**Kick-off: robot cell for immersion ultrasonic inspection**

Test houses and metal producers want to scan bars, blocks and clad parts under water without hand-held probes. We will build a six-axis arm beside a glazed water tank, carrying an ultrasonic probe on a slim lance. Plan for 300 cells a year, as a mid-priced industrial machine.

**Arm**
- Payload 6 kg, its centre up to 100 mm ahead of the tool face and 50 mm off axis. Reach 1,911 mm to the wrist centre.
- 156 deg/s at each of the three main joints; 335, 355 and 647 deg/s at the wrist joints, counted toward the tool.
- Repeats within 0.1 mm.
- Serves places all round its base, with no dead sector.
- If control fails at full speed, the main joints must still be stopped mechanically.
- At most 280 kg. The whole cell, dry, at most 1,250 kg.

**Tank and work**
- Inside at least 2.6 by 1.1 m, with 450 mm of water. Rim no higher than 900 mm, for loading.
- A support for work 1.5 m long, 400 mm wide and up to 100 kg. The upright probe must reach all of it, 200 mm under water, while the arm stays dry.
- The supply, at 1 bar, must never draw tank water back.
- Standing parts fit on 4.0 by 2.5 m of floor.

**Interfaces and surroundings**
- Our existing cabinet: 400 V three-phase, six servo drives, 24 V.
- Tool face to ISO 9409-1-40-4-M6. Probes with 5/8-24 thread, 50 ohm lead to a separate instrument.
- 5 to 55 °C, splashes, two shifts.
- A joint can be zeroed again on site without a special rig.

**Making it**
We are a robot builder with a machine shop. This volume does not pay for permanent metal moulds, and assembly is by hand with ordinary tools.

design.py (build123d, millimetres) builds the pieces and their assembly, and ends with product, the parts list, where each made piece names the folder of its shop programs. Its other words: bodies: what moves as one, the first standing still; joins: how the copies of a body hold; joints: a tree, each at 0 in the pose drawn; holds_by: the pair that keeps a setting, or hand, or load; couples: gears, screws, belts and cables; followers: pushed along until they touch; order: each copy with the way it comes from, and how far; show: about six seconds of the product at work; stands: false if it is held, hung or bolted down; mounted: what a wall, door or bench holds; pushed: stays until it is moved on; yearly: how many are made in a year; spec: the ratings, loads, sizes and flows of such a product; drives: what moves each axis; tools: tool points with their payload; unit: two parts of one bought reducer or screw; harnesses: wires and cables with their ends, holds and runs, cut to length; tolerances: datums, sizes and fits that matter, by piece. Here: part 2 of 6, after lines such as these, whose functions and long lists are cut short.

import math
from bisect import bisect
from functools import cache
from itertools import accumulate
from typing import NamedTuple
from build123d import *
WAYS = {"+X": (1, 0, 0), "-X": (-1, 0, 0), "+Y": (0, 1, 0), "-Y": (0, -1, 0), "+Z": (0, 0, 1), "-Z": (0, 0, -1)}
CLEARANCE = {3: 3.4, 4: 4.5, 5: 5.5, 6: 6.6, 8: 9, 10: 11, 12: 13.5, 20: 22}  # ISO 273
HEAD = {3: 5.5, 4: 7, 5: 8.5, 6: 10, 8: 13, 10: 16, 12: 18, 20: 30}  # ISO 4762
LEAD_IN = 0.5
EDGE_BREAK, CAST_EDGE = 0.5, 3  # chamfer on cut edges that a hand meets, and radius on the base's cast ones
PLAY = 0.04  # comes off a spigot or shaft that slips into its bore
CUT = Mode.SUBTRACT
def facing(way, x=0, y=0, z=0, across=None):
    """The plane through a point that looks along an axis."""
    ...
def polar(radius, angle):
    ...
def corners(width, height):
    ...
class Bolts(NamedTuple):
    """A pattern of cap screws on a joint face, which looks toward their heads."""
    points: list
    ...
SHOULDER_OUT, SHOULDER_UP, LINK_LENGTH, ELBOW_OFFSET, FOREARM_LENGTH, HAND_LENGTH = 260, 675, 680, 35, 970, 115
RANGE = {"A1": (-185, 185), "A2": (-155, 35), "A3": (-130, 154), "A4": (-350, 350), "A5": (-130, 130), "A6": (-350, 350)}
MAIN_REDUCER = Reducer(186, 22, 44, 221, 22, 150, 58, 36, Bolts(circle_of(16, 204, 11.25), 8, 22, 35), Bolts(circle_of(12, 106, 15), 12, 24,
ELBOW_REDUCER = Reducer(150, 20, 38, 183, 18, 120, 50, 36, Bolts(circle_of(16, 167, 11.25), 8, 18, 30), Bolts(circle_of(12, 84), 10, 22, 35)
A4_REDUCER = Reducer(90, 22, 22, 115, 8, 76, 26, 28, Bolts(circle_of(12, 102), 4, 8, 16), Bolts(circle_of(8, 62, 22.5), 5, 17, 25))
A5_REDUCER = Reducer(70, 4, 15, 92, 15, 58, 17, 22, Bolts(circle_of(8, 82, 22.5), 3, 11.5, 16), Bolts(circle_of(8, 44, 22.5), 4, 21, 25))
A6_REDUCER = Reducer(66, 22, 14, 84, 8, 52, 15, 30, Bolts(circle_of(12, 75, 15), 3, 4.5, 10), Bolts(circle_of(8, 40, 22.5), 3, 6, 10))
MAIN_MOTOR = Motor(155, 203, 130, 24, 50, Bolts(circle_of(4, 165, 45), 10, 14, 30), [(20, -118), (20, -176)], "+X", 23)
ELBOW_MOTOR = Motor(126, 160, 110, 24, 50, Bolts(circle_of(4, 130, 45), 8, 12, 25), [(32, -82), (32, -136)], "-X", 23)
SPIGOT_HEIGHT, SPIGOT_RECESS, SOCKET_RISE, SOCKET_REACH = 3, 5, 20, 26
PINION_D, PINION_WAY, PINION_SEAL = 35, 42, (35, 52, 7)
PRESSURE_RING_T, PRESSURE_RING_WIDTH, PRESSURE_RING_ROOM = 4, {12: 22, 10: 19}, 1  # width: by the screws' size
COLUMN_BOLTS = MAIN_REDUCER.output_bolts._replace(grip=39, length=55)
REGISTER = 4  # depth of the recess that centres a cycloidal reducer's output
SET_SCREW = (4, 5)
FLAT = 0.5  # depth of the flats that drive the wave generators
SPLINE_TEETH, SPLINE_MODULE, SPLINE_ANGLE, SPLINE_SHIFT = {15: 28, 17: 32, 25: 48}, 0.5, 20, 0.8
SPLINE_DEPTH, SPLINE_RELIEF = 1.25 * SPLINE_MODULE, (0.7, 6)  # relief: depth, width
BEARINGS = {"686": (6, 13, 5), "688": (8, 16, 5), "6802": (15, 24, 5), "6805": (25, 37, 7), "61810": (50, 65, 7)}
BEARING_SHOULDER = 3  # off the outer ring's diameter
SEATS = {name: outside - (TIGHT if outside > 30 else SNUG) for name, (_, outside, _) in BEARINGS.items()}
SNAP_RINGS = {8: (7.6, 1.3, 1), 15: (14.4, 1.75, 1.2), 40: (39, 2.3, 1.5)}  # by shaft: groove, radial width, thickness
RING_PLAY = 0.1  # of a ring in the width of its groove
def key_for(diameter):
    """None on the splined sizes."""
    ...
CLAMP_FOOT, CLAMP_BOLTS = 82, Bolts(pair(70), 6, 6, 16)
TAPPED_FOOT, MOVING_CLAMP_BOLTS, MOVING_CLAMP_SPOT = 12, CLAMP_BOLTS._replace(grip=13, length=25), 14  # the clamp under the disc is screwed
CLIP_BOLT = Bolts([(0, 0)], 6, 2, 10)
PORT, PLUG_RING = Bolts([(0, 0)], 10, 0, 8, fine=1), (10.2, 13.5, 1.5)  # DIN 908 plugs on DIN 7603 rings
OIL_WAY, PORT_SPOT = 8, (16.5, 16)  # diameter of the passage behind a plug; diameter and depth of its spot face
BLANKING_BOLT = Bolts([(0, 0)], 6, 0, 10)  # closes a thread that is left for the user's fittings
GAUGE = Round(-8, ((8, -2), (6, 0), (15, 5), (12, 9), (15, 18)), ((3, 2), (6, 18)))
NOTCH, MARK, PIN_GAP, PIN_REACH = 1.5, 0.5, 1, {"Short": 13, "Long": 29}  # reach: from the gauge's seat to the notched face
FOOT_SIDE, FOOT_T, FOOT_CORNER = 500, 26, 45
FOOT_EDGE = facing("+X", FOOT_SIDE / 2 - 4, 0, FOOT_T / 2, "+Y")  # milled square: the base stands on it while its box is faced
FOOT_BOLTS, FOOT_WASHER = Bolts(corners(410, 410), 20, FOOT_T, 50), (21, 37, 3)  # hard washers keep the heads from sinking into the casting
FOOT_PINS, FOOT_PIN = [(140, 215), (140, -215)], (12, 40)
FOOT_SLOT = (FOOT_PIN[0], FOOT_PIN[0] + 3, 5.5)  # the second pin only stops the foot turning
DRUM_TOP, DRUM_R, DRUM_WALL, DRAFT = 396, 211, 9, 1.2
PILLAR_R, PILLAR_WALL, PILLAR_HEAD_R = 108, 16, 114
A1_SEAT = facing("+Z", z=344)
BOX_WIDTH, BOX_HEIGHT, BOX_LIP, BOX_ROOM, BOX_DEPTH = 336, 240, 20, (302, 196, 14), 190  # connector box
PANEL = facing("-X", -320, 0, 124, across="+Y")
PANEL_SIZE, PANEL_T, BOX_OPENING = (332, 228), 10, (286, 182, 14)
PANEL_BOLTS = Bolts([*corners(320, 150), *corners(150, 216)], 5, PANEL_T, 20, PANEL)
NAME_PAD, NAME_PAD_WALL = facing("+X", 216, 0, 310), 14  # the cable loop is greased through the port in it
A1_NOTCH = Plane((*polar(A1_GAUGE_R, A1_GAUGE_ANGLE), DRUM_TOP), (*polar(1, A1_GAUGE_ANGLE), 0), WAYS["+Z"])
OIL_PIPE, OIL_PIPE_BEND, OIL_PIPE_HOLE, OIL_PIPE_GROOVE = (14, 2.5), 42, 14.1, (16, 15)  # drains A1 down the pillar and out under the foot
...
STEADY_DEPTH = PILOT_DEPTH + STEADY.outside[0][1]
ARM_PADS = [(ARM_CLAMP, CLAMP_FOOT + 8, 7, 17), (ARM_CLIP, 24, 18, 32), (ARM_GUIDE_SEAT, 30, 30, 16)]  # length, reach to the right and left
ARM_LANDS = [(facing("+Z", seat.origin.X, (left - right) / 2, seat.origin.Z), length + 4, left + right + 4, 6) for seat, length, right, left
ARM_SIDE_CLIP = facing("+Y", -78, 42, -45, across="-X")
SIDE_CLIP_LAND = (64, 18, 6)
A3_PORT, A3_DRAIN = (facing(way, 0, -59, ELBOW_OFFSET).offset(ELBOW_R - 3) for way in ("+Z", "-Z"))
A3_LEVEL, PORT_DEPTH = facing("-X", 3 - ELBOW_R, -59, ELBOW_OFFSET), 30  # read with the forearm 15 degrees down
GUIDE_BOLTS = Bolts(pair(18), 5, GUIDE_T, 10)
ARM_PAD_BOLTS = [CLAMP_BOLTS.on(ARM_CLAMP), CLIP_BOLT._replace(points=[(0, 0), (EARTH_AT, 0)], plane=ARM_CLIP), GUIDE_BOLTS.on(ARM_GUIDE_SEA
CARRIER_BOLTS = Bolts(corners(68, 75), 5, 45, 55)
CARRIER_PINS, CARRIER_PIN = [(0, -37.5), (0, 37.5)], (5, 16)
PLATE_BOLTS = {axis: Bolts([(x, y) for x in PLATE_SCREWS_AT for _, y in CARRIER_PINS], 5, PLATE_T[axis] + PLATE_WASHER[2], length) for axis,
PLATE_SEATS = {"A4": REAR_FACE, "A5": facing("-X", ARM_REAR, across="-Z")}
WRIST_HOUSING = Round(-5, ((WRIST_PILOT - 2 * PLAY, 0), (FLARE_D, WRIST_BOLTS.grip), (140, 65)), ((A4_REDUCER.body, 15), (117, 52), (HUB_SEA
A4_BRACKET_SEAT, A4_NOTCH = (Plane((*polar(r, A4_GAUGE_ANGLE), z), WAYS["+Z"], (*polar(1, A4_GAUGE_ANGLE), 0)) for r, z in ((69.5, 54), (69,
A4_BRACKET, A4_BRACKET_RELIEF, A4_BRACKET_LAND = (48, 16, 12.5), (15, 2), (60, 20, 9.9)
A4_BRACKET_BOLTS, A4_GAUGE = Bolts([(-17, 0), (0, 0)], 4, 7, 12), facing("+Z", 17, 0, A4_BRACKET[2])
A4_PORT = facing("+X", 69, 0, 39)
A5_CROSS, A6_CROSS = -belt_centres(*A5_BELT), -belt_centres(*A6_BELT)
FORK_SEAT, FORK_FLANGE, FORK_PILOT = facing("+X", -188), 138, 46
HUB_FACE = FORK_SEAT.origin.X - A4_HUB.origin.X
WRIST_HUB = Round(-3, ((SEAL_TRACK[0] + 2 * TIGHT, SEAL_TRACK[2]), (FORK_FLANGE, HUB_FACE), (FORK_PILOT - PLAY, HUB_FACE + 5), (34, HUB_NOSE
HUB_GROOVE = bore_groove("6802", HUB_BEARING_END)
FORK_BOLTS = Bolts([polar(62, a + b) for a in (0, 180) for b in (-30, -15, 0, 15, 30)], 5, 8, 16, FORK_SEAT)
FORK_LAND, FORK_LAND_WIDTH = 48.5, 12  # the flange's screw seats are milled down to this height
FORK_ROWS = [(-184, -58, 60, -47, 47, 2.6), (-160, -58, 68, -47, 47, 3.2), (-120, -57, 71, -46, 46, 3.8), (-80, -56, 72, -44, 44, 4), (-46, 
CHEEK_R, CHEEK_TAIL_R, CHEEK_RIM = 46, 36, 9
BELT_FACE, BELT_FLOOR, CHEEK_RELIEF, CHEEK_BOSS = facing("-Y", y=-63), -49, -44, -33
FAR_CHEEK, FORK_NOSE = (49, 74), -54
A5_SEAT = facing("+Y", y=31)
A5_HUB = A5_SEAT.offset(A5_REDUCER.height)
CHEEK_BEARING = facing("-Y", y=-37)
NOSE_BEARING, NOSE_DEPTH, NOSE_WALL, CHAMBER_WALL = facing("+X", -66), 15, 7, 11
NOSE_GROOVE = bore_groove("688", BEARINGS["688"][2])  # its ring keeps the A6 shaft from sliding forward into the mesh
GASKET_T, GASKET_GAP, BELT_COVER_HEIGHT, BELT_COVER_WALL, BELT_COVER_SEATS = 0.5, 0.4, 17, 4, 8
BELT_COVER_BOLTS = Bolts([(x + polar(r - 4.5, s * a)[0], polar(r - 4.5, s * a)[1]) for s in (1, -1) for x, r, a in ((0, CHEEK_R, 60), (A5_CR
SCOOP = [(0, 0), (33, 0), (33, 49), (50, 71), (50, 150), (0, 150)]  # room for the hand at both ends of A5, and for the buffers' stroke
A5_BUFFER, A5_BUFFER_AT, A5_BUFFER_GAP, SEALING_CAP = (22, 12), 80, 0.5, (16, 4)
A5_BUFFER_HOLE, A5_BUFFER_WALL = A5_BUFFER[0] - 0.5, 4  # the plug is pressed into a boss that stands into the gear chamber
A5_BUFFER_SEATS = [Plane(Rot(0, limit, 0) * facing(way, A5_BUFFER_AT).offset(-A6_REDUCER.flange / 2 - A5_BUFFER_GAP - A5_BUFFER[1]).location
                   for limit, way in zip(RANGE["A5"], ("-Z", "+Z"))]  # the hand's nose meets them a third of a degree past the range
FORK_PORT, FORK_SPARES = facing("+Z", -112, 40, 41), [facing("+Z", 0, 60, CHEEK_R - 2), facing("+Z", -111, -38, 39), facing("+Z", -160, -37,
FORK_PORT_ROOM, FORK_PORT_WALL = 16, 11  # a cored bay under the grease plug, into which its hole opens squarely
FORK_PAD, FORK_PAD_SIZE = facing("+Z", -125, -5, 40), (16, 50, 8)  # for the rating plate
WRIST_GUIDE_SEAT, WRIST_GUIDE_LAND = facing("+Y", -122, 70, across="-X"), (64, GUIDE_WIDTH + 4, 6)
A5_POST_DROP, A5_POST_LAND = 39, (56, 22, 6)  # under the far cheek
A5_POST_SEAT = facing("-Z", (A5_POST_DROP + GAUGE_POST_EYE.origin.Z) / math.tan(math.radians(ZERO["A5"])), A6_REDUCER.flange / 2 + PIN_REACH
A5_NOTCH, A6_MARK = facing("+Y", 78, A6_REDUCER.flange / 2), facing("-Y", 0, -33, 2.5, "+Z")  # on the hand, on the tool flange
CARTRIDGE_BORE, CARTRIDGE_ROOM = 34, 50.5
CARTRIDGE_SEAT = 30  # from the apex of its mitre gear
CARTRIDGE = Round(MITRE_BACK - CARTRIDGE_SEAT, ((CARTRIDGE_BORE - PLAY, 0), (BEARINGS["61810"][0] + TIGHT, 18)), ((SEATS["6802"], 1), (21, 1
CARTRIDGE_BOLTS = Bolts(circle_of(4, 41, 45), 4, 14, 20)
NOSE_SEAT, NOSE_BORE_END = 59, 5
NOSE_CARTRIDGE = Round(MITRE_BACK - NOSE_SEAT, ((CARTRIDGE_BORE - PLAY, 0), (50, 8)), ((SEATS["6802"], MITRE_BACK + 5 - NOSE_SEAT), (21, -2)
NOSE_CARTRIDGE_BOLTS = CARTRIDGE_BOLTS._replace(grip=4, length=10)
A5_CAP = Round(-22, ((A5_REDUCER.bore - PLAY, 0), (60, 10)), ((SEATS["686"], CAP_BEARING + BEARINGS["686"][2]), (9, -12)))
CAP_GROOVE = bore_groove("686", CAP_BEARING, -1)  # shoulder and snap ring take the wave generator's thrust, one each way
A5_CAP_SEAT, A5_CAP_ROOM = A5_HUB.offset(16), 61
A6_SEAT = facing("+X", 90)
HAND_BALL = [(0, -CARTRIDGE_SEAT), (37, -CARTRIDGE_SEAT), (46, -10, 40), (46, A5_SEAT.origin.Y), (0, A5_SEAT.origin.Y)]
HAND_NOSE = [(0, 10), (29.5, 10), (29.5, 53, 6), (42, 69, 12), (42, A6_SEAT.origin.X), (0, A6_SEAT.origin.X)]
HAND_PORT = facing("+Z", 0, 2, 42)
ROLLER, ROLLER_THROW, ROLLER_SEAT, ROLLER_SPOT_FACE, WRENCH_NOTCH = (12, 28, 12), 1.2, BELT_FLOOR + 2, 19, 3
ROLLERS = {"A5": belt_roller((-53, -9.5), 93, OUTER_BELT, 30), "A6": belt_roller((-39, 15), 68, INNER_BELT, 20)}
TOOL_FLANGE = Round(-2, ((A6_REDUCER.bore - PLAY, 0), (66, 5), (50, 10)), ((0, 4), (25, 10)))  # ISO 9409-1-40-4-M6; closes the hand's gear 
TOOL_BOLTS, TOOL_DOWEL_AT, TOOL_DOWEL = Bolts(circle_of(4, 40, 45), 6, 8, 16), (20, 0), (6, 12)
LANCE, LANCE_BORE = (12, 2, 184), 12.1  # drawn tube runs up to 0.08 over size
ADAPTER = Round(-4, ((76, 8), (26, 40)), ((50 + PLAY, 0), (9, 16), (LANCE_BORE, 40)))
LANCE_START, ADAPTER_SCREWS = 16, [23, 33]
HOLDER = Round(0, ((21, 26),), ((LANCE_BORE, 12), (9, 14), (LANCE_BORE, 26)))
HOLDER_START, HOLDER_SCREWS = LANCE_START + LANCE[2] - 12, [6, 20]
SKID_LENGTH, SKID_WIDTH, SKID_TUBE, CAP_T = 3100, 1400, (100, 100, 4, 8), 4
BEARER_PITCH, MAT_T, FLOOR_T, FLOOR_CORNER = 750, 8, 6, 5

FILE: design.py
FLOOR = 2 * SKID_TUBE[1] + MAT_T + FLOOR_T
TANK_LENGTH, TANK_WIDTH, TANK_HEIGHT = 3020, 1300, 590
ANGLE, BAND, POST, POST_PITCH = (50, 5), (45, 5), (50, 30, 3, 4), 780
RIM, RIM_OVERHANG, GLASS_T, GLASS_GAP, ANGLE_ROOT = (55, 6), 50, 12, 3, 7
LONG_END_GAP, SHORT_END_GAP = ANGLE_ROOT + 3, 6  # each pane is bedded on the angles' legs, and stops short of their roots and of its neighbour
GLAZED_LENGTH, GLAZED_WIDTH = TANK_LENGTH - 2 * ANGLE[1], TANK_WIDTH - 2 * ANGLE[1]
INSIDE_LENGTH, INSIDE_WIDTH = (size - 2 * (GLASS_GAP + GLASS_T) for size in (GLAZED_LENGTH, GLAZED_WIDTH))
PANE_HEIGHT, LONG_PANE, SHORT_PANE = TANK_HEIGHT - 2 * GLASS_GAP, GLAZED_LENGTH - 2 * LONG_END_GAP, INSIDE_WIDTH - 2 * SHORT_END_GAP
DRAIN_AT, DRAIN_Z, DRAIN_HOLE, MAT_HOLE = (-1355, -500), 82, 43, 90
OUTLET_THREAD, OUTLET_NUT, OUTLET_GASKET, OUTLET_SQUEEZED = (41.9, 2.31, 28), (55, 16), (43, 90, 2), 1.6  # G 1 1/4: diameter, pitch, length
DRAIN_CLIPS_AT = (-25, 25)  # under the end bearer
BONDING_AT, BONDING_BOLT = (400, 676), Bolts([(0, 0)], 6, 2, 8)  # takes the building's earth lead
PIPE, FITTING_D, FITTING_REACH, FITTING_STOP = (32, 2.4), 42, 44, 22
VALVE_X, OUTLET_X, OUTLET_LENGTH = -1665, -1780, 1100
PIPE_BLOCK, NEAR_BLOCK_Y, NEAR_BLOCK_SKEW = (DRAIN_Z - PIPE[0] / 2, DRAIN_Z - FITTING_D / 2, 110), -455, -34
FAR_BLOCK_Y = 400
FITTING_CHAMBER, FITTING_BORE, VALVE_STEM = 34, 22, 10
# The supply ends in free air: its mouth, 32 wide, stands more than twice that above the rim, where an overfull tank spills
BRIDGE_X, INLET_GAP, RISER_LENGTH = (1437, 1586), 70, 120  # the mouth is at the bridge's first end; the supply hose goes on the foot of the riser at the other
PIPE_CLIP, PIPE_CLIP_HEIGHT, PIPE_CLIP_BOLT = (16, 40, 30.6), 34, Bolts([(0, 0)], 5, 10, 16)  # width, breadth, mouth
CLIP_PLATE, CLIP_PLATE_X = (96, 130, 6), 1553  # stands on the rim behind the pipes
PIPE_CLIP_POINTS = [(-35, INLET_GAP + FITTING_REACH), (BRIDGE_X[1] - CLIP_PLATE_X, 32)]  # on the plate, from its foot: for the bridge, for the riser
PROFILE, SLOT_OFFSET, SLOT, PROFILE_CORE = 80, 20, (8.4, 4, 16, 10), 10.2  # slot: mouth, lip, width, depth
TRESTLE_TOP, RAIL_LENGTH, RAIL_START, RAILS_Y, LEGS_X = 470, 1690, -480, (-260, 150), (-215, 945)
WORK_LENGTH, RAIL_MARK = 1500, 1  # heavy work stays between the marks; depth of each
TRESTLE_FOOT = (116, 116, 20)
TRESTLE_FOOT_BOLT = Bolts([(0, 0)], 12, 7, 25)
LEG_LENGTH = TRESTLE_TOP - PROFILE - FLOOR - TRESTLE_FOOT[2]
TIE_LENGTH = RAILS_Y[1] - RAILS_Y[0] - PROFILE
GUSSET, GUSSET_BOLT = (76, 36, 6), Bolts([(50, 0)], 8, 6, 16)
COUPON, SPECIMEN, CLAD_BAR, CLAD_BLOCK = (160, 110, 14), (58, 58), (75, 620, 100), (85, 130, 130)  # work in the tank
CLAD_BAR_AT, CLAD_BLOCKS_AT = (530, -40), [(-1130, -300), (-920, 20)]
STAND_AT, STAND_T, STAND_WIDTH = (-1050, -130), 4, 160
STAND = [(-250, 0), (-180, 0), (-180, 200), (180, 200), (180, 0), (250, 0)]
ANGLE_SPECIMEN, POINTER, POINTER_X, END_CAP_T = [(-138, 0), (100, 0), (100, 22), (-95, 22), (-95, 130), (-138, 130)], (42, 42), -362, 3


# ================================================================ features
def outline(points, plane=Plane.XY):
    """A closed outline; a third number rounds that corner."""
    with BuildSketch(plane) as sketch:
        Polygon(*[p[:2] for p in points], align=None)
        for x, y, radius in (p for p in points if len(p) == 3):
            fillet(sketch.vertices().sort_by_distance((x, y, 0))[0], radius)
    return sketch.sketch


def rounded_plate(plane, width, height, radius=0):
    with BuildSketch(plane) as sketch:
        RectangleRounded(width, height, radius) if radius else Rectangle(width, height)
    return sketch.sketch


def at(plane, x, y):
    return Plane(plane.from_local_coords((x, y, 0)), plane.x_dir, plane.z_dir)


def turned(plane, points, mode=Mode.ADD):
    """Revolves (radius, height) points about the plane's normal."""
    revolve(outline(points, Plane(plane.origin, plane.x_dir, -plane.y_dir)), Axis(plane.origin, plane.z_dir), mode=mode)


def rod(plane, diameter, low, high, mode=Mode.ADD, points=((0, 0),)):
    with Locations(*[at(plane.offset((low + high) / 2), *p) for p in points]):
        Cylinder(diameter / 2, abs(high - low), mode=mode)


def slab(plane, width, height, low, high, radius=0, mode=Mode.ADD, taper=0):
    extrude(rounded_plate(plane.offset(low), width, height, radius), high - low, taper=taper, mode=mode)


def soft_slab(plane, width, height, low, high, radius=0, taper=0):
    """A cast slab whose top edges are rounded."""
    with BuildPart(mode=Mode.PRIVATE) as block:
        slab(plane, width, height, low, high, radius, taper=taper)
        fillet(block.faces().sort_by(Axis(plane.origin, plane.z_dir))[-1].edges(), CAST_EDGE)
    add(block.part)


def break_rim(plate):
    """Chamfers a plate's outline on both faces, or a bar's on both ends."""
    faces = plate.faces().sort_by(Axis.Z)
    chamfer([*faces[0].outer_wire().edges(), *faces[-1].outer_wire().edges()], EDGE_BREAK)


def holes(plane, start, steps, points=((0, 0),)):
    """Stepped holes: (diameter, height at which the step ends), from start upward."""
    line = [(d / 2, 0, z) for (d, high), low in zip(steps, [start, *(z for d, z in steps)]) for z in (low, high)]
    hole = Solid.revolve(Face(Wire.make_polygon([(0, 0, start), *line, (0, 0, steps[-1][1])])), 360, Axis.Z)
    with Locations(*[at(plane, *point) for point in points]):
        add(hole, mode=CUT)


def drill_depth(bolts):
    return bolts.depth + 2 * bolts.pitch


def tapped(bolts, spot_face=0):
    """Blind threads under the joint face, with the tap drill's run-out."""
    holes(bolts.plane, -drill_depth(bolts), [(bolts.m - bolts.pitch, -bolts.depth), (bolts.m, 0), *([(spot_face, 8)] if spot_face else [])], bolts.points)


def counterbore(m):
    return HEAD[m] + (0.5 if m < 5 else 1)


def cleared(bolts, sink=0):
    """Clearance holes over the joint face, counterbored by sink."""
    holes(bolts.plane, 0, [(CLEARANCE[bolts.m], bolts.grip), *([(counterbore(bolts.m), bolts.grip + sink)] if sink else [])], bolts.points)


def spot_faced(bolts, diameter=16):
    tapped(bolts, diameter)


def oil_port(plane, depth):
    tapped(PORT.on(plane))
    rod(plane, PORT_SPOT[0], 0, PORT_SPOT[1], CUT)
    rod(plane, OIL_WAY, -depth, 0, CUT)


def notch(plane, length, depth=NOTCH):
    """A right-angled V along the plane's x."""
    extrude(outline([(-2 * depth, depth), (0, -depth), (2 * depth, depth)], Plane(plane.origin, plane.y_dir, plane.x_dir)), length / 2, both=True, mode=CUT)


def dowel_holes(plane, dowel, points=((0, 0),)):
    rod(plane, dowel[0], -dowel[1] / 2 - 1, 0, CUT, points)


def motor_bolts(motor, seat):
    return motor.bolts.on(Plane(seat.origin, seat.x_dir, -seat.z_dir))


def radial(z, radius, way="+X"):
    return facing(way, *(radius * Vector(WAYS[way]) + Vector(0, 0, z)))


def stepped(start, steps, side, lead=LEAD_IN):
    """The (radius, z) line of steps, with a lead-in on each corner that stands out. side: 1 outside, -1 in a bore."""
    line, low = [], start
    for k, (diameter, high) in enumerate(steps):
        r = diameter / 2
        before, after = (min(side * (diameter - steps[j][0]) / 2, lead) if 0 <= j < len(steps) else lead for j in (k - 1, k + 1))
        line += [(r - side * before, low), (r, low + lead)] if before > 0 else [(r, low)]
        line += [(r, high - lead), (r - side * after, high)] if after > 0 else [(r, high)]
        low = high
    return [point for k, point in enumerate(line) if k == 0 or math.dist(point, line[k - 1]) > 1e-6]


def bore_line(shape):
    line = stepped(shape.start, shape.inside, -1)
    if shape.inside and shape.inside[-1][1] < shape.end:
        diameter, floor = shape.inside[-1]
        line[-2:] = [(diameter / 2, floor), (0, floor), (0, shape.end)]
    elif shape.inside and not shape.inside[0][0]:  # blind from above
        line[:4] = [(0, shape.start), (0, shape.inside[0][1])]
    return line or [(0, shape.start), (0, shape.end)]


def lathe_body(shape):
    turned(Plane.XY, stepped(shape.start, shape.outside, 1) + bore_line(shape)[::-1])


def key_shape(plane, key, mode=Mode.ADD):
    with BuildSketch(plane) as sketch:
        SlotOverall(key.length, key.width)
    extrude(sketch.sketch, key.width, mode=mode)


def key_floor(diameter, z):
    return radial(z, diameter / 2 - key_for(diameter).in_shaft)


def keyseats(keys):
    for diameter, z in keys:
        key_shape(key_floor(diameter, z), key_for(diameter), CUT)


def spline_outline(size, root, tip, play=0):
    """The shaft's teeth between two radii, with a gap on +x; play widens them, for a hub. The flanks are drawn as chords"""
    teeth, pressure = SPLINE_TEETH[size], math.radians(SPLINE_ANGLE)
    pitch = SPLINE_MODULE * teeth / 2
    involute = lambda r: math.tan(a := math.acos(pitch * math.cos(pressure) / r)) - a
    half = lambda r: math.degrees((math.pi / 2 + 2 * SPLINE_SHIFT * math.tan(pressure)) / teeth + involute(pitch) - involute(r) + play / size)
    return [polar(r, 360 * (k + 0.5) / teeth + side * half(r)) for k in range(teeth) for side, r in ((-1, root), (-1, tip), (1, tip), (1, root))]


def hub_spline(size):
    return spline_outline(size, size / 2 - SPLINE_MODULE, (size + PLAY / 2) / 2, PLAY / 2)


def spline_reliefs(shape, spans):
    """The grooves that the hob runs out into, where a spline ends inside a seat: diameter, from, to."""
    steps = [shape.start, *(z for _, z in shape.outside)]
    return [(size - 2 * SPLINE_RELIEF[0], *sorted((z, z + way * SPLINE_RELIEF[1]))) for size, *ends in spans for z, way in zip(ends, (-1, 1)) if z not in steps]


def splines(spans):
    for size, low, high in spans:
        with BuildSketch(Plane.XY.offset(low)) as gaps:
            Circle(size)
            Polygon(*spline_outline(size, size / 2 - SPLINE_DEPTH, size / 2 + PLAY), align=None, mode=CUT)
        extrude(gaps.sketch, high - low, mode=CUT)


def pilot_bore(size):
    """A hub's bore before it is broached."""
    return size - 2 * SPLINE_MODULE * (size in SPLINE_TEETH)


def broached(bore, low, high):
    """A hub's keyway or spline."""
    if key := key_for(bore):
        slab(facing("+Z", bore / 2), 2 * key.in_hub, key.width, low, high, mode=CUT)
    else:
        extrude(outline(hub_spline(bore), Plane.XY.offset(low)), high - low, mode=CUT)


def snap_grooves(diameter, rings):
    bottom, _, thickness = SNAP_RINGS[diameter]
    return [(bottom, *sorted((z, z + way * (thickness + RING_PLAY)))) for z, way in rings]


def shaft_grooves(grooves):
    for bottom, low, high in grooves:
        turned(Plane.XY, [(bottom / 2, low), (bottom, low), (bottom, high), (bottom / 2, high)], CUT)


def flats(diameter, spans):
    for low, high in spans:
        slab(facing("+Z", diameter - FLAT), diameter, diameter, low, high, mode=CUT)


def d_bore(diameter, low, high):
    """A bore with a flat, which takes the torque of a shaft."""
    with BuildSketch(Plane.XY.offset(low)) as bore:
        Circle(diameter / 2)
        with Locations((diameter - FLAT + PLAY / 2, 0)):
            Rectangle(diameter, diameter, mode=CUT)
    extrude(bore.sketch, high - low, mode=CUT)


def section(x, y0, y1, z0, z1, fullness):
    """A superellipse across x, widest at the parting z = 0, from which both halves lean in by twice the draft."""
    middle, half, edges = (y0 + y1) / 2, (y1 - y0) / 2, []
    turns = [k * math.pi / 400 for k in range(401)]
    for high in (z1, z0):
        lean = math.tan(math.radians(2 * DRAFT)) * abs(high)
        rise = [abs(math.sin(t)) ** (2 / fullness) if 0 < k < 400 else 0 for k, t in enumerate(turns)]
        fine = [Vector(x, middle + (half - lean * r) * math.copysign(abs(math.cos(t)) ** (2 / fullness), math.cos(t)), high * r) for t, r in zip(turns, rise)]
        run = [0, *accumulate((b - a).length for a, b in zip(fine, fine[1:]))]
        spots = [(bisect(run, s := run[-1] * k / 16) - 1, s) for k in range(1, 16)]
        points = [fine[0], *(fine[i] + (fine[i + 1] - fine[i]) * ((s - run[i]) / (run[i + 1] - run[i])) for i, s in spots), fine[-1]]
        ways = [Vector(0, -lean, way * high).normalized() * min(run[-1] / 16, abs(high)) for way in (1, -1)]
        edges.append(Edge.make_spline(points, ways, parameters=list(range(17)), scale=False))
    return Wire(edges)


def evened(rows, count):
    """Rows at even steps, on curves that pass through the given ones without overshooting."""
    steps = [math.hypot(b[0] - a[0], max(abs(v - u) for u, v in zip(a[1:5], b[1:5]))) for a, b in zip(rows, rows[1:])]
    rates = [[(v - u) / h for u, v in zip(a, b)] for a, b, h in zip(rows, rows[1:], steps)]
    slopes = [rates[0], *([2 * p * q / (p + q) if p * q > 0 else 0 for p, q in zip(a, b)] for a, b in zip(rates, rates[1:])), rates[-1]]
    for i in range(count):
        s, k = i * sum(steps) / (count - 1), 0
        while k < len(steps) - 1 and s > steps[k]:
            s, k = s - steps[k], k + 1
        t, h = s / steps[k], steps[k]
        yield [(1 + 2 * t) * (1 - t) ** 2 * a + t * (1 - t) ** 2 * h * p + t * t * (3 - 2 * t) * b + t * t * (t - 1) * h * q for a, b, p, q in zip(rows[k], rows[k + 1], slopes[k], slopes[k + 1])]


def barrel_end(row, depth):
    """Rows that close an end like a barrel about y."""
    x, y0, y1, z0, z1, fullness = row
    return [(x + depth * (1 - math.sqrt(1 - f * f)), y0, y1, z0 * f, z1 * f, fullness) for f in (0.12, 0.2, 0.3, 0.4, 0.5, 0.6, 0.7, 0.8, 0.87, 0.93, 0.97, 0.99, 1)]


def sculpted(rows, plane=Plane.XY, count=16):
    return Solid.make_loft([plane * section(*row) for row in evened(rows, count)])


def bent_strip(line, thickness, width):
    """A strip along y whose underside follows the (x, z) line, with square bends of one thickness inside radius."""
    ways = [(Vector(b) - Vector(a)).normalized() for a, b in zip(line, line[1:])]
    ups = [Vector(-w.Y, w.X) * thickness for w in ways]
    under, over = [line[0]], [tuple(Vector(line[0]) + ups[0])[:2]]
    for k, corner in enumerate(line[1:-1]):
        upward = ways[k].cross(ways[k + 1]).Z > 0
        under.append((*corner, thickness * (2 if upward else 1)))
        over.append((*tuple(Vector(corner) + ups[k] + ups[k + 1])[:2], thickness * (1 if upward else 2)))
    extrude(outline([*under, line[-1], tuple(Vector(line[-1]) + ups[-1])[:2], *over[::-1]], Plane.XZ), width / 2, both=True)


def lean(height):
    return abs(height) * math.tan(math.radians(DRAFT))


def web(points, low, high, mode=Mode.ADD):
    """An (x, z) outline, from y = low to high."""
    extrude(outline(points, facing("-Y", y=low)), high - low, dir=WAYS["+Y"], mode=mode)


def lug(seat, points, mode=Mode.ADD):
    """Takes a stop buffer beside a reducer's flange. It rises all the way from the parting"""
    face = outline([(*point, 7) for point in points], seat.offset(seat.origin.Y)).face()
    extrude(face if face.normal_at().Y < 0 else -face, -LUG_TOP, taper=LUG_DRAFT, mode=mode)


# ================================================================ castings
@cache
def base_skin():
    with BuildPart() as skin:
        soft_slab(Plane.XY, FOOT_SIDE, FOOT_SIDE, 0, FOOT_T, FOOT_CORNER, taper=3)
        root = DRUM_R + lean(DRUM_TOP - FOOT_T)
        turned(Plane.XY, [(0, 1), (root + 14, 1), (root + 14, FOOT_T), (root, FOOT_T, 10), (DRUM_R, DRUM_TOP), (0, DRUM_TOP)])
        soft_slab(facing("+Z", PANEL.origin.X + 60), 290, BOX_WIDTH + 2 * lean(BOX_HEIGHT), 0, BOX_HEIGHT, 10, taper=DRAFT)
        split(bisect_by=PANEL, keep=Keep.BOTTOM)
        slab(facing("+Z", NAME_PAD.origin.X - 20), 58, 128, 0, DRUM_TOP - 22, 14, taper=DRAFT)  # flat on the drum's front
        for side in (1, -1):
            soft_slab(facing("+Z", STOP_RIB_AT[0], side * STOP_RIB_AT[1]), *STOP_RIB, BOX_HEIGHT - 2, STOP_RIB_TOP, 6, taper=DRAFT)
        soft_slab(facing("+Z", SLIDER_PAD_X), *SLIDER_PAD, BOX_HEIGHT - 2, STOP_RIB_TOP, taper=DRAFT)  # keeps the slider upright
    return skin.part


@cache
def base_trough():
    """The ring in which the harness rolls, and the connector box that opens into it."""
    head, wall = A1_SEAT.origin.Z, DRUM_R - DRUM_WALL
    with BuildPart() as room:
        turned(Plane.XY, [(0, head), (PILLAR_HEAD_R, head), (PILLAR_HEAD_R, head - 28), (PILLAR_R, head - 50), (PILLAR_R, FOOT_T, 4), (wall + 5, FOOT_T, 4), (wall, DRUM_TOP), (0, DRUM_TOP)])
        slab(PANEL, *BOX_ROOM[:2], -BOX_DEPTH, -BOX_LIP, BOX_ROOM[2])
        slab(PANEL, *BOX_OPENING[:2], -BOX_LIP, 0, BOX_OPENING[2])
    return room.part


@cache
def base_pillar_room():
    top = A1_SUMP.origin.Z - PILLAR_CEILING
    with BuildPart() as room:
        turned(Plane.XY, [(0, 0), (PILLAR_R - PILLAR_WALL, 0), (PILLAR_R - PILLAR_WALL, top, 12), (0, top)])
    return room.part


def make_base():
    with BuildPart() as base:
        add(base_skin())
        add([base_trough(), base_pillar_room()], mode=CUT)
        rod(A1_SEAT, MAIN_REDUCER.body, -MAIN_REDUCER.recess, 0, CUT)
        tapped(MAIN_REDUCER.case_bolts.on(A1_SEAT))
        split(bisect_by=FOOT_EDGE, keep=Keep.BOTTOM)
        cleared(FOOT_BOLTS)
        rod(Plane.XY, FOOT_PIN[0], 0, FOOT_T, CUT, FOOT_PINS[:1])
        slab(at(Plane.XY, *FOOT_PINS[1]), *FOOT_SLOT[:2], 0, FOOT_T, FOOT_SLOT[2], CUT)
        rod(FIXED_CLAMP, CLAMP_BOLTS.m, -FOOT_T, 0, CUT, CLAMP_BOLTS.points)
        for seat in BASE_EARTHS:
            rod(seat, CLIP_BOLT.m, -FOOT_T, 0, CUT)
        tapped(PANEL_BOLTS)
        holes(NAME_PAD, -NAME_PAD_WALL, [(PORT.m, 0), PORT_SPOT])
        rod(A1_SUMP, OIL_PIPE_HOLE, -PILLAR_CEILING, 0, CUT)
        slab(facing("+Z", 0, FOOT_SIDE / 4), OIL_PIPE_GROOVE[0], FOOT_SIDE / 2, 0, OIL_PIPE_GROOVE[1], mode=CUT)
        rod(facing("+Y", *STOP_ROD_AT), STOP_ROD[0], -STOP_ROD[1] / 2, STOP_ROD[1] / 2, CUT)
        notch(A1_NOTCH, 2 * DRUM_WALL)
    return base.part


@cache
def column_neck():
    return sculpted(NECK, Plane.ZX)


@cache
def column_skin():
    shoulder = facing("+Y", SHOULDER_OUT, 0, SHOULDER_UP)
    right, rim = A2_SEAT.origin.Y, DISC_Z + DISC_T
    with BuildPart() as collar:  # guards the A1 motor and braces the neck
        turned(Plane.XY, [(0, DISC_Z + 2), (COLLAR_R, DISC_Z + 2), (COLLAR_R - COLLAR_LEAN, WELL_TOP), (0, WELL_TOP)])
        for slope in ((0, 0.08, 1), (0, -1, 1), (-1, 0.08, 0.9), (-1, -0.08, 0.9)):
            split(bisect_by=Plane((40, 0, COLLAR_TOP), z_dir=slope), keep=Keep.BOTTOM)
    with BuildPart() as skin:
        turned(Plane.XY, [(0, DISC_Z), (DISC_R, DISC_Z), (DISC_R, rim - 2, 5), (DISC_R - 26, rim + DISC_CROWN + 1), (0, rim + DISC_CROWN + 1)])
        for side in (1, -1):
            split(bisect_by=Plane((0, 0, rim + DISC_CROWN), z_dir=(0, side * lean(1), 1)), keep=Keep.BOTTOM)
        add([collar.part, column_neck()])
        rod(Plane.XY, 2 * A1_BOSS_R, rim, A1_MOTOR.origin.Z)
        for x, y in corners(*LIFTING_AT):
            slab(facing("+Y" if y > 0 else "-Y", x, 0, rim + 3), *LIFTING_RIB[:2], 0, LIFTING_RIB[2], 7, taper=DRAFT)
        turned(shoulder, [(0, right), (SHOULDER_R - lean(right), right), (SHOULDER_R, 0), (SHOULDER_R - 1, SHOULDER_LEFT, 9), (0, SHOULDER_LEFT)])
        slab(shoulder, MAIN_MOTOR.side + 6, MAIN_MOTOR.side + 6, 0, A2_MOTOR.origin.Y, 18, taper=2)
        loft([rounded_plate(shoulder.offset(SHOULDER_LEFT - 3), 22, 2 * SHOULDER_R - 6, 6), rounded_plate(shoulder.offset(A2_MOTOR.origin.Y - 2), 16, MAIN_MOTOR.side, 6)])  # ribs over and under the motor seat
        for end in STOP_ENDS["A2"]:
            lug(A2_SEAT, [beside(end, *point) for point in A2_LUG])
    return skin.part


@cache
def column_well():
    """The room round the A1 motor, with the window in the collar."""
    floor, (edge, sill, head) = DISC_Z + DISC_T + DISC_CROWN + 1, COLLAR_WINDOW
    with BuildPart() as room:
        slab(facing("+Y", COLLAR_R - 14, 0, (sill + head) / 2), 56, head - sill + 6, 0, edge, 6, taper=3)
        add(column_neck(), mode=CUT)
        turned(Plane.XY, [(0, A1_MOTOR.origin.Z), (A1_BOSS_R - 2, A1_MOTOR.origin.Z), (A1_BOSS_R + 2, floor, 4), (COLLAR_R - COLLAR_WALL, floor, 6), (COLLAR_R - COLLAR_WALL - COLLAR_LEAN, WELL_TOP), (0, WELL_TOP)])
        web(HAUNCH, -COLLAR_R, COLLAR_R, CUT)
        web(BUTTRESS, *BUTTRESS_Y, CUT)
        lug(A2_SEAT, [beside(STOP_ENDS["A2"][0], *point) for point in A2_LUG], CUT)
    return room.part


@cache
def column_room():
    with BuildPart() as room:
        add(sculpted(NECK_ROOM, Plane.ZX, 10))
        web(BUTTRESS_ROOM, *BUTTRESS_ROOM_Y)
        wide, narrow, way, (near, far), end = MAIN_REDUCER.body / 2 - 4, MAIN_MOTOR.spigot / 2 - 4, PINION_WAY / 2 - 3, A2_WALL, A2_SEAT.origin.Y - A2_MOTOR.origin.Y
        turned(A2_SEAT, [(0, 0), (wide, 0), (wide, -near, 4), (way, -near), (way, -far), (narrow, -far, 4), (narrow, end), (0, end)])
    return room.part

def make_column():
    with BuildPart() as column:
        add(column_skin())
        add(column_well(), mode=CUT)
        add(column_room(), mode=CUT)
        rod(A1_HUB, MAIN_REDUCER.output, -REGISTER, 0, CUT)
        rod(A1_HUB, A1_AIR_ROOM[0], 0, A1_AIR_ROOM[1], CUT)
        rod(A1_FLOOR, MAIN_MOTOR.spigot, 0, 30, CUT)
        rod(A1_FLOOR, PINION_SEAL[1], -PINION_SEAL[2], 0, CUT)
        rod(A1_HUB, PINION_WAY, 0, COLUMN_BOLTS.grip, CUT)
        cleared(COLUMN_BOLTS.on(A1_HUB))
        tapped(motor_bolts(MAIN_MOTOR, A1_MOTOR))
        rod(A2_SEAT, MAIN_REDUCER.body, -MAIN_REDUCER.recess, 0, CUT)
        tapped(MAIN_REDUCER.case_bolts.on(A2_SEAT))
        rod(A2_SEAL, PINION_SEAL[1], 0, 10, CUT)
        rod(A2_SEAT, PINION_WAY, -A2_WALL[1], 0, CUT)
        for seat in A2_BUFFERS:
            spot_faced(BUFFER_STUD.on(seat), BUFFER_SPOT)
        tapped(STOP_DOG_BOLTS.on(STOP_DOG_SEAT))
        dowel_holes(STOP_DOG_SEAT, STOP_DOWEL)
        rod(A2_MOTOR, MAIN_MOTOR.spigot, 0, SPIGOT_RECESS, CUT)
        tapped(motor_bolts(MAIN_MOTOR, A2_MOTOR))
        slab(GAUGE_POST_SEAT, *GAUGE_POST_LAND, 0, 8, mode=CUT)
        tapped(GAUGE_POST_BOLTS.on(GAUGE_POST_SEAT))
        for port in COLUMN_PORTS:
            oil_port(*port)
        for seat, bolts, diameter in DISC_SEATS:
            rod(seat, diameter, 0, DISC_SPOT_DEPTH, CUT)
            rod(seat, bolts.m, DISC_Z - seat.origin.Z, 0, CUT, bolts.points)
        slab(HATCH, *HATCH_LAND[:2], 0, HATCH_LAND_DEPTH, HATCH_LAND[2], CUT)
        slab(HATCH, *HATCH_OPENING[:2], -DISC_T, 0, HATCH_OPENING[2], CUT)
        rod(HATCH, HATCH_BOLTS.m, -DISC_T, 0, CUT, HATCH_BOLTS.points)
        cleared(MOVING_CLAMP_BOLTS.on(MOVING_CLAMP_JOINT))
        rod(MOVING_CLAMP_JOINT.offset(MOVING_CLAMP_BOLTS.grip), MOVING_CLAMP_SPOT, 0, DISC_SPOT_DEPTH, CUT, MOVING_CLAMP_BOLTS.points)
    return column.part


@cache
def link_skin():
    rows = barrel_end(LINK_ROWS[0], LINK_ENDS[0]) + LINK_ROWS[1:-1] + barrel_end(LINK_ROWS[-1], -LINK_ENDS[1])[::-1]
    with BuildPart() as skin:
        add(sculpted(rows, count=40))
        split(bisect_by=LINK_BACK, keep=Keep.BOTTOM)
        for hub in (LOWER_HUB, UPPER_HUB):
            rod(hub.plane, hub.diameter, -REGISTER, 45)
            split(bisect_by=hub.slope, keep=Keep.BOTTOM)
        for pad, *sizes in STOP_PADS:
            loft([rounded_plate(pad, *sizes, 6), rounded_plate(pad.offset(-16), *(size + 24 for size in sizes), 18)])
        slab(facing("+Z", LINK_LENGTH, A3_POST_SEAT.origin.Y - 2), *A3_POST_PAD, 0, A3_POST_SEAT.origin.Z, 6, taper=DRAFT)
        turned(LINK_NUB, [(0, -20), (10, -20), (8, 11, 3), (0, 12)])
    return skin.part


@cache
def link_room():
    with BuildPart() as room:
        add(sculpted(LINK_ROOM))
        for hub in (LOWER_HUB, UPPER_HUB):
            rod(hub.plane, hub.well, hub.reducer.output_bolts.grip - PRESSURE_RING_T + RING_SEAT_DEPTH, WELL_LENGTH)
    return room.part


def make_link_arm():
    with BuildPart() as link:
        add(link_skin())
        add(link_room(), mode=CUT)
        for hub in (LOWER_HUB, UPPER_HUB):
            rod(hub.plane, hub.reducer.output, -REGISTER, 0, CUT)
            rod(hub.ring_seat, hub.ring_room, 0, PRESSURE_RING_T, CUT)
            cleared(hub.reducer.output_bolts.on(hub.plane))
            tapped(hub.cover_bolts.on(hub.slope))
        tapped(LINK_EARTHS)
        for seat in STOP_SEATS:
            tapped(STOP_BOLTS.on(seat))
            dowel_holes(seat, STOP_DOWEL)
        tapped(GAUGE_POST_BOLTS.on(A3_POST_SEAT))
    return link.part


@cache
def arm_skin():
    elbow = facing("+Y", 0, 0, ELBOW_OFFSET)
    with BuildPart() as skin:
        add(sculpted(ARM_ROWS, Plane.XZ, 20))
        turned(elbow, [(0, ELBOW_RIGHT), (ELBOW_R - lean(ELBOW_RIGHT), ELBOW_RIGHT), (ELBOW_R, 0), (ELBOW_R - 2, ELBOW_LEFT, 12), (0, ELBOW_LEFT)])
        slab(elbow, ELBOW_MOTOR.side + 8, ELBOW_MOTOR.side + 8, 0, A3_MOTOR.origin.Y, 18, taper=2)
        turned(facing("+X", ARM_FRONT), [(0, -62), (52, -62), (60, -34, 20), (RING_D / 2, -18, 4), (RING_D / 2, 0), (0, 0)])
        upper, lower = ([beside(end, *point) for point in A3_LUG] for end in STOP_ENDS["A3"])
        lug(A3_SEAT, upper + lower[::-1])
        slab(at(A3_NOTCH, ELBOW_R - STOP_R["A3"], 0), 28, 26, LUG_TOP, LUG_TOP - ELBOW_RIGHT - 2, taper=LUG_DRAFT)  # web from the lug to the drum
        for seat, length, right, left in ARM_PADS:
            for way, reach in (("+Y", left), ("-Y", right)):
                slab(facing(way, seat.origin.X, 0, seat.origin.Z - 17), length, 40, 0, reach, 5, taper=2)
    return skin.part


@cache
def arm_room():
    with BuildPart() as room:
        add(sculpted(ARM_ROOM, Plane.XZ))
        rod(facing("+X", ARM_FRONT), RING_PILOT - 6, -32, 0)
        rod(A3_MOTOR, ELBOW_MOTOR.spigot - 8, 0, 40)
    return room.part


@cache
def arm_belt_case():
    with BuildPart() as room:
        slab(REAR_FACE, *BELT_CASE[:2], -BELT_CASE[2], 0, BELT_CASE[1] / 2 - 1)
    return room.part


def make_arm_housing():
    front = facing("+X", ARM_FRONT)
    with BuildPart() as arm:
        add(arm_skin())
        add([arm_room(), arm_belt_case()], mode=CUT)
        rod(A3_SEAT, ELBOW_REDUCER.body, -ELBOW_REDUCER.recess, 0, CUT)
        rod(A3_SEAL, PINION_SEAL[1], 0, 10, CUT)
        rod(A3_SEAL, PINION_WAY, -PINION_WALL, 0, CUT)
        tapped(ELBOW_REDUCER.case_bolts.on(A3_SEAT))
        for seat in A3_BUFFERS:
            spot_faced(BUFFER_STUD.on(seat), BUFFER_SPOT)
        notch(A3_NOTCH, 80)
        rod(A3_MOTOR, ELBOW_MOTOR.spigot, 0, SPIGOT_RECESS, CUT)
        tapped(motor_bolts(ELBOW_MOTOR, A3_MOTOR))
        rod(front, RING_PILOT, -STEADY_DEPTH, 0, CUT)
        tapped(RING_BOLTS.on(front))
        rod(facing("+X", REAR_BEARING), SEATS["6805"], 0, BEARINGS["6805"][2], CUT)
        rod(facing("+X", REAR_BEARING), BEARINGS["6805"][1] - BEARING_SHOULDER, 0, REAR_WALL, CUT)
        tapped(CARRIER_BOLTS.on(REAR_FACE))
        dowel_holes(REAR_FACE, CARRIER_PIN, CARRIER_PINS)
        for axis, seat in PLATE_SEATS.items():
            tapped(PLATE_BOLTS[axis].on(seat))
        for (land, length, width, corner), bolts in zip(ARM_LANDS, ARM_PAD_BOLTS):
            slab(land, length, width, 0, 30, corner, CUT)
            tapped(bolts)
        slab(ARM_SIDE_CLIP, *SIDE_CLIP_LAND[:2], 0, 8, SIDE_CLIP_LAND[2], CUT)
        tapped(CLIP_BOLT.on(ARM_SIDE_CLIP))
        for port in (A3_PORT, A3_DRAIN, A3_LEVEL):
            oil_port(port, PORT_DEPTH)
    return arm.part


EXTENSION_OUTSIDE = [(RING_D / 2, 0), (RING_D / 2, RING_T), (TUBE_D / 2 + 4, RING_T), (TUBE_D / 2 + 4, RING_T + 6), (TUBE_D / 2, RING_T + 18, 10), (TUBE_D / 2, 190, 300), (FLARE_D / 2, 278, 20), (FLARE_D / 2, EXTENSION_LENGTH)]
EXTENSION_INSIDE = [(44, -5), (44, 10), (TUBE_D / 2 - 9, 34), (TUBE_D / 2 - 9, 190), (66, 255), (WRIST_PILOT / 2 - 3, 285), (WRIST_PILOT / 2 - 3, EXTENSION_LENGTH)]
EXTENSION_SEAM = [(TUBE_D / 2 - 3, RING_T + 20), (TUBE_D / 2 + 1, RING_T + 28), (TUBE_D / 2 + 1, 190, 300), (FLARE_D / 2 - 1, 268), (FLARE_D / 2 - 5, 272), (TUBE_D / 2 - 3, 190)]


def extension_seam():
    """The bead along the top, on the mould's parting."""
    revolve(outline(EXTENSION_SEAM, Plane.XZ.rotated((0, 0, -1.5))), Axis.Z, 3)


def make_extension():
    front = Plane.XY.offset(EXTENSION_LENGTH)
    with BuildPart() as extension:
        turned(Plane.XY, [*stepped(-5, ((RING_PILOT - PLAY, 0), (RING_D, 1)), 1)[:3], *EXTENSION_OUTSIDE, *EXTENSION_INSIDE[::-1]])
        chamfer([rim for rim in extension.edges().filter_by(GeomType.CIRCLE).filter_by(Plane.XY)
                 if round(2 * rim.radius) in (RING_D, FLARE_D) and round(rim.arc_center.Z) in (0, RING_T, EXTENSION_LENGTH)], EDGE_BREAK)
        extension_seam()
        rod(front, WRIST_PILOT, -PILOT_DEPTH, 0, CUT)
        cleared(RING_BOLTS)
        tapped(WRIST_BOLTS.on(front))
    return extension.part


def cheek_outline(plane, inset=0, tail=A5_CROSS, tail_radius=CHEEK_TAIL_R):
    """Two circles and their tangents: round the wrist axis, and round the rear cross shaft."""
    big, small = CHEEK_R - inset, tail_radius - inset
    angle = 90 + math.degrees(math.asin((big - small) / -tail))
    (ax, ay), (bx, by) = polar(big, angle), polar(small, angle)
    with BuildSketch(plane) as sketch:
        with BuildLine():
            ThreePointArc((ax, -ay), (big, 0), (ax, ay))
            Line((ax, ay), (tail + bx, by))
            ThreePointArc((tail + bx, by), (tail - small, 0), (tail + bx, -by))
            Line((tail + bx, -by), (ax, -ay))
        make_face()
    return sketch.sketch


@cache
def fork_skin():
    with BuildPart() as far_cheek:
        extrude(cheek_outline(facing("+Y", y=40), 0, -110, 38), FAR_CHEEK[1] - 40)
        fillet(far_cheek.faces().sort_by(Axis.Y)[-1].edges(), 9)
        for side in (1, -1):
            split(bisect_by=Plane((0, FAR_CHEEK[1] - 0.1, 0), z_dir=(0, 1, side * lean(1))), keep=Keep.BOTTOM)
    with BuildPart() as boss:
        turned(facing("+Y"), [(0, BELT_FLOOR), (CHEEK_R - 1, BELT_FLOOR), (CHEEK_R - 2, CHEEK_BOSS + 1), (0, CHEEK_BOSS + 1)])
        slab(facing("+Y", FORK_NOSE + 6), 24, 44, BELT_FLOOR, CHEEK_BOSS + 1)  # backs the rollers' screws
        for side in (1, -1):
            split(bisect_by=Plane((0, CHEEK_BOSS, 0), z_dir=(0, 1, side * lean(1))), keep=Keep.BOTTOM)
    with BuildPart() as skin:
        add([sculpted(FORK_ROWS, count=10), far_cheek.part])
        extrude(cheek_outline(BELT_FACE), -30)
        for way in ("+Z", "-Z"):  # the gap between the cheeks
            slab(facing(way, FORK_NOSE + 60, (FAR_CHEEK[0] + CHEEK_RELIEF + 1) / 2), 120, FAR_CHEEK[0] - CHEEK_RELIEF - 1, 0, 60, 5, CUT, -DRAFT)
        for limit in RANGE["A5"]:
            turned(facing("+X", across="+Y").rotated((0, limit, 0)), SCOOP, CUT)
        add(boss.part)
        slab(FORK_PAD, *FORK_PAD_SIZE[:2], 0, FORK_PAD_SIZE[2], 3, taper=5)
        rod(A5_HUB, A5_REDUCER.output, 0, 5)
        turned(FORK_SEAT, [(0, 0), (FORK_FLANGE / 2, 0), (FORK_FLANGE / 2, 9), (44, 14), (0, 14)])
        split(bisect_by=BELT_FACE, keep=Keep.BOTTOM)
    return skin.part


@cache
def fork_room():
    """The gear chamber, and the belt pocket in the cheek."""
    with BuildPart() as room:
        slab(facing("+Y", -143), 58, 72, -20, 54, 16)
        slab(facing("+Y", A6_CROSS - 20), 76, 36, -20, 19, 17.5)
        for seat in A5_BUFFER_SEATS:
            rod(seat, A5_BUFFER_HOLE + 2 * A5_BUFFER_WALL, -A5_BUFFER_WALL, A5_BUFFER[1], CUT)
        rod(FORK_SEAT, FORK_PILOT - 7, 0, 30)
        rod(FORK_PORT, FORK_PORT_ROOM, -FORK_PORT.origin.Z, -FORK_PORT_WALL)
        rod(facing("-Y"), CARTRIDGE_BORE - 6, 0, 55, points=[(A5_CROSS, 0), (A6_CROSS, 0)])
        extrude(cheek_outline(BELT_FACE, CHEEK_RIM), BELT_FACE.origin.Y - BELT_FLOOR)
    return room.part


def make_fork():
    with BuildPart() as fork:
        add(fork_skin())
        add(fork_room(), mode=CUT)
        rod(FORK_SEAT, FORK_PILOT, 0, PILOT_DEPTH, CUT)
        for way, side in (("+Z", 1), ("-Z", -1)):
            slab(facing(way, FORK_SEAT.origin.X + FORK_BOLTS.grip + FORK_LAND_WIDTH / 2, 0, side * FORK_LAND), FORK_LAND_WIDTH, 130, 0, 30, mode=CUT)
        cleared(FORK_BOLTS)
        for x in (A5_CROSS, A6_CROSS):
            seat = facing("-Y", x, -CARTRIDGE_SEAT)
            rod(seat, CARTRIDGE_BORE, -CHAMBER_WALL, 0, CUT)
            rod(seat, CARTRIDGE_ROOM, 0, 25, CUT)
            tapped(CARTRIDGE_BOLTS.on(seat))
        rod(CHEEK_BEARING, SEATS["61810"], 0, 15, CUT)
        rod(CHEEK_BEARING, BEARINGS["61810"][1] - BEARING_SHOULDER, -6, 0, CUT)
        tapped(BELT_COVER_BOLTS)
        for roller in ROLLERS.values():
            spot_faced(roller.bolt, ROLLER_SPOT_FACE)
        rod(A5_HUB, A5_REDUCER.bore, 0, 30, CUT)
        rod(A5_CAP_SEAT, A5_CAP_ROOM, 0, 15, CUT)
        cleared(A5_REDUCER.output_bolts.on(A5_HUB))
        rod(NOSE_BEARING, SEATS["688"], 0, NOSE_DEPTH, CUT)
        rod(NOSE_BEARING, *NOSE_GROOVE, CUT)
        rod(NOSE_BEARING, BEARINGS["688"][1] - BEARING_SHOULDER, -NOSE_WALL, 0, CUT)
        for seat in A5_BUFFER_SEATS:
            rod(seat, A5_BUFFER_HOLE, 0, A5_BUFFER[1], CUT)
        oil_port(FORK_PORT, FORK_PORT_WALL)
        slab(WRIST_GUIDE_SEAT, *WRIST_GUIDE_LAND[:2], 0, 8, WRIST_GUIDE_LAND[2], CUT)
        tapped(GUIDE_BOLTS.on(WRIST_GUIDE_SEAT))
        for seat in FORK_SPARES:
            spot_faced(BLANKING_BOLT.on(seat))
        slab(A5_POST_SEAT, *A5_POST_LAND[:2], 0, 10, A5_POST_LAND[2], CUT)
        tapped(GAUGE_POST_BOLTS.on(A5_POST_SEAT))
    return fork.part


@cache
def hand_skin():
    with BuildPart() as skin:
        turned(facing("+Y", across="-X"), HAND_BALL)
        turned(facing("+X"), HAND_NOSE)
    return skin.part


def make_hand():
    with BuildPart() as hand:
        add(hand_skin())
        rod(facing("+Y"), CARTRIDGE_BORE, -40, 40, CUT)
        rod(A5_SEAT, A5_REDUCER.body, -A5_REDUCER.recess, 0, CUT)
        tapped(A5_REDUCER.case_bolts.on(A5_SEAT))
        rod(facing("+X"), CARTRIDGE_BORE, NOSE_BORE_END, NOSE_SEAT, CUT)
        rod(facing("+X"), CARTRIDGE_ROOM, NOSE_SEAT, A6_SEAT.origin.X, CUT)
        rod(A6_SEAT, A6_REDUCER.body, -A6_REDUCER.recess, 0, CUT)
        tapped(A6_REDUCER.case_bolts.on(A6_SEAT))
        tapped(CARTRIDGE_BOLTS.on(facing("-Y", y=-CARTRIDGE_SEAT)))
        tapped(NOSE_CARTRIDGE_BOLTS.on(facing("+X", NOSE_SEAT)))
        oil_port(HAND_PORT, PORT_DEPTH)
        notch(A5_NOTCH, 30)
    return hand.part


@cache
def belt_cover_skin():
    with BuildPart() as skin:
        loft([cheek_outline(Plane.XY), cheek_outline(Plane.XY.offset(BELT_COVER_HEIGHT), 1.5)])
        fillet(skin.faces().sort_by(Axis.Z)[-1].edges(), 7)
        loft([cheek_outline(Plane.XY, CHEEK_RIM), cheek_outline(Plane.XY.offset(BELT_COVER_HEIGHT - BELT_COVER_WALL), CHEEK_RIM + 1)], mode=CUT)
        fillet(skin.faces().filter_by(Plane.XY).sort_by(Axis.Z)[1].edges(), 2)
    return skin.part


def make_belt_cover():
    with BuildPart() as cover:
        add(belt_cover_skin())
        cleared(BELT_COVER_BOLTS.on(Plane.XY.offset(-GASKET_GAP)))
        rod(Plane.XY, BELT_COVER_SEATS, BELT_COVER_BOLTS.grip - GASKET_GAP, BELT_COVER_HEIGHT, CUT, BELT_COVER_BOLTS.points)
    return cover.part


# ================================================================ turned pieces
def make_wrist_housing():
    with BuildPart() as housing:
        lathe_body(WRIST_HOUSING)
        cleared(WRIST_BOLTS)
        rod(Plane.XY, A4_REDUCER.case_bolts.m, WRIST_HOUSING.start, WRIST_HOUSING.inside[0][1], CUT, A4_REDUCER.case_bolts.points)
        slab(A4_BRACKET_SEAT, *A4_BRACKET_LAND[:2], 0, 2, A4_BRACKET_LAND[2], CUT)
        tapped(A4_BRACKET_BOLTS.on(A4_BRACKET_SEAT))
        spot_faced(PORT.on(A4_PORT))
        rod(A4_PORT, PORT.m, -14, 0, CUT)
    return housing.part


def make_wrist_hub():
    with BuildPart() as hub:
        lathe_body(WRIST_HUB)
        rod(Plane.XY, *HUB_GROOVE, CUT)
        cleared(A4_REDUCER.output_bolts, sink=HUB_FACE)
        rod(Plane.XY, FORK_BOLTS.m, 20, HUB_FACE, CUT, FORK_BOLTS.points)
        notch(A4_NOTCH, 14)
    return hub.part


def make_shaft_steady():
    with BuildPart() as steady:
        lathe_body(STEADY)
    return steady.part


def roller_post(roller):
    with BuildPart() as post:
        lathe_body(roller.post)
        cleared(roller.hole, sink=10)
        slab(facing("+Z", ROLLER[0] / 2, 0, roller.post.end), ROLLER[0], WRENCH_NOTCH, -WRENCH_NOTCH, 0, mode=CUT)
    return post.part


def make_a5_roller_post():
    return roller_post(ROLLERS["A5"])


def make_a6_roller_post():
    return roller_post(ROLLERS["A6"])


def make_bearing_cartridge():
    with BuildPart() as cartridge:
        lathe_body(CARTRIDGE)
        cleared(CARTRIDGE_BOLTS, sink=5)
    return cartridge.part


def make_nose_cartridge():
    with BuildPart() as cartridge:
        lathe_body(NOSE_CARTRIDGE)
        cleared(NOSE_CARTRIDGE_BOLTS, sink=5)
    return cartridge.part


def make_a5_cap():
    with BuildPart() as cap:
        lathe_body(A5_CAP)
        rod(Plane.XY, *CAP_GROOVE, CUT)
        cleared(A5_REDUCER.output_bolts.on(Plane.XY.offset(A5_HUB.origin.Y - A5_CAP_SEAT.origin.Y)), sink=6)
    return cap.part


def make_tool_flange():
    with BuildPart() as flange:
        lathe_body(TOOL_FLANGE)
        cleared(A6_REDUCER.output_bolts, sink=5)
        rod(Plane.XY, TOOL_BOLTS.m, 0, TOOL_FLANGE.end, CUT, TOOL_BOLTS.points)
        rod(Plane.XY, TOOL_DOWEL[0], 0, TOOL_FLANGE.end, CUT, [TOOL_DOWEL_AT])
        notch(A6_MARK, 8, MARK)
    return flange.part


def set_screw_hole(z, bore, outside):
    rod(radial(z, 0), SET_SCREW[0], bore / 2 - 1, outside / 2 + 1, CUT)


def make_tool_adapter():
    with BuildPart() as adapter:
        lathe_body(ADAPTER)
        cleared(TOOL_BOLTS)
        rod(Plane.XY, TOOL_DOWEL[0] + 0.1, 0, TOOL_BOLTS.grip, CUT, [TOOL_DOWEL_AT])
        for z in ADAPTER_SCREWS:
            set_screw_hole(z, LANCE[0], ADAPTER.outside[-1][0])
    return adapter.part


def make_probe_holder():
    with BuildPart() as holder:
        lathe_body(HOLDER)
        for z in HOLDER_SCREWS:
            set_screw_hole(z, LANCE[0], HOLDER.outside[0][0])
    return holder.part


def make_zeroing_gauge():
    with BuildPart() as gauge:
        lathe_body(GAUGE._replace(inside=()))
        holes(Plane.XY, GAUGE.start, GAUGE.inside)
    return gauge.part
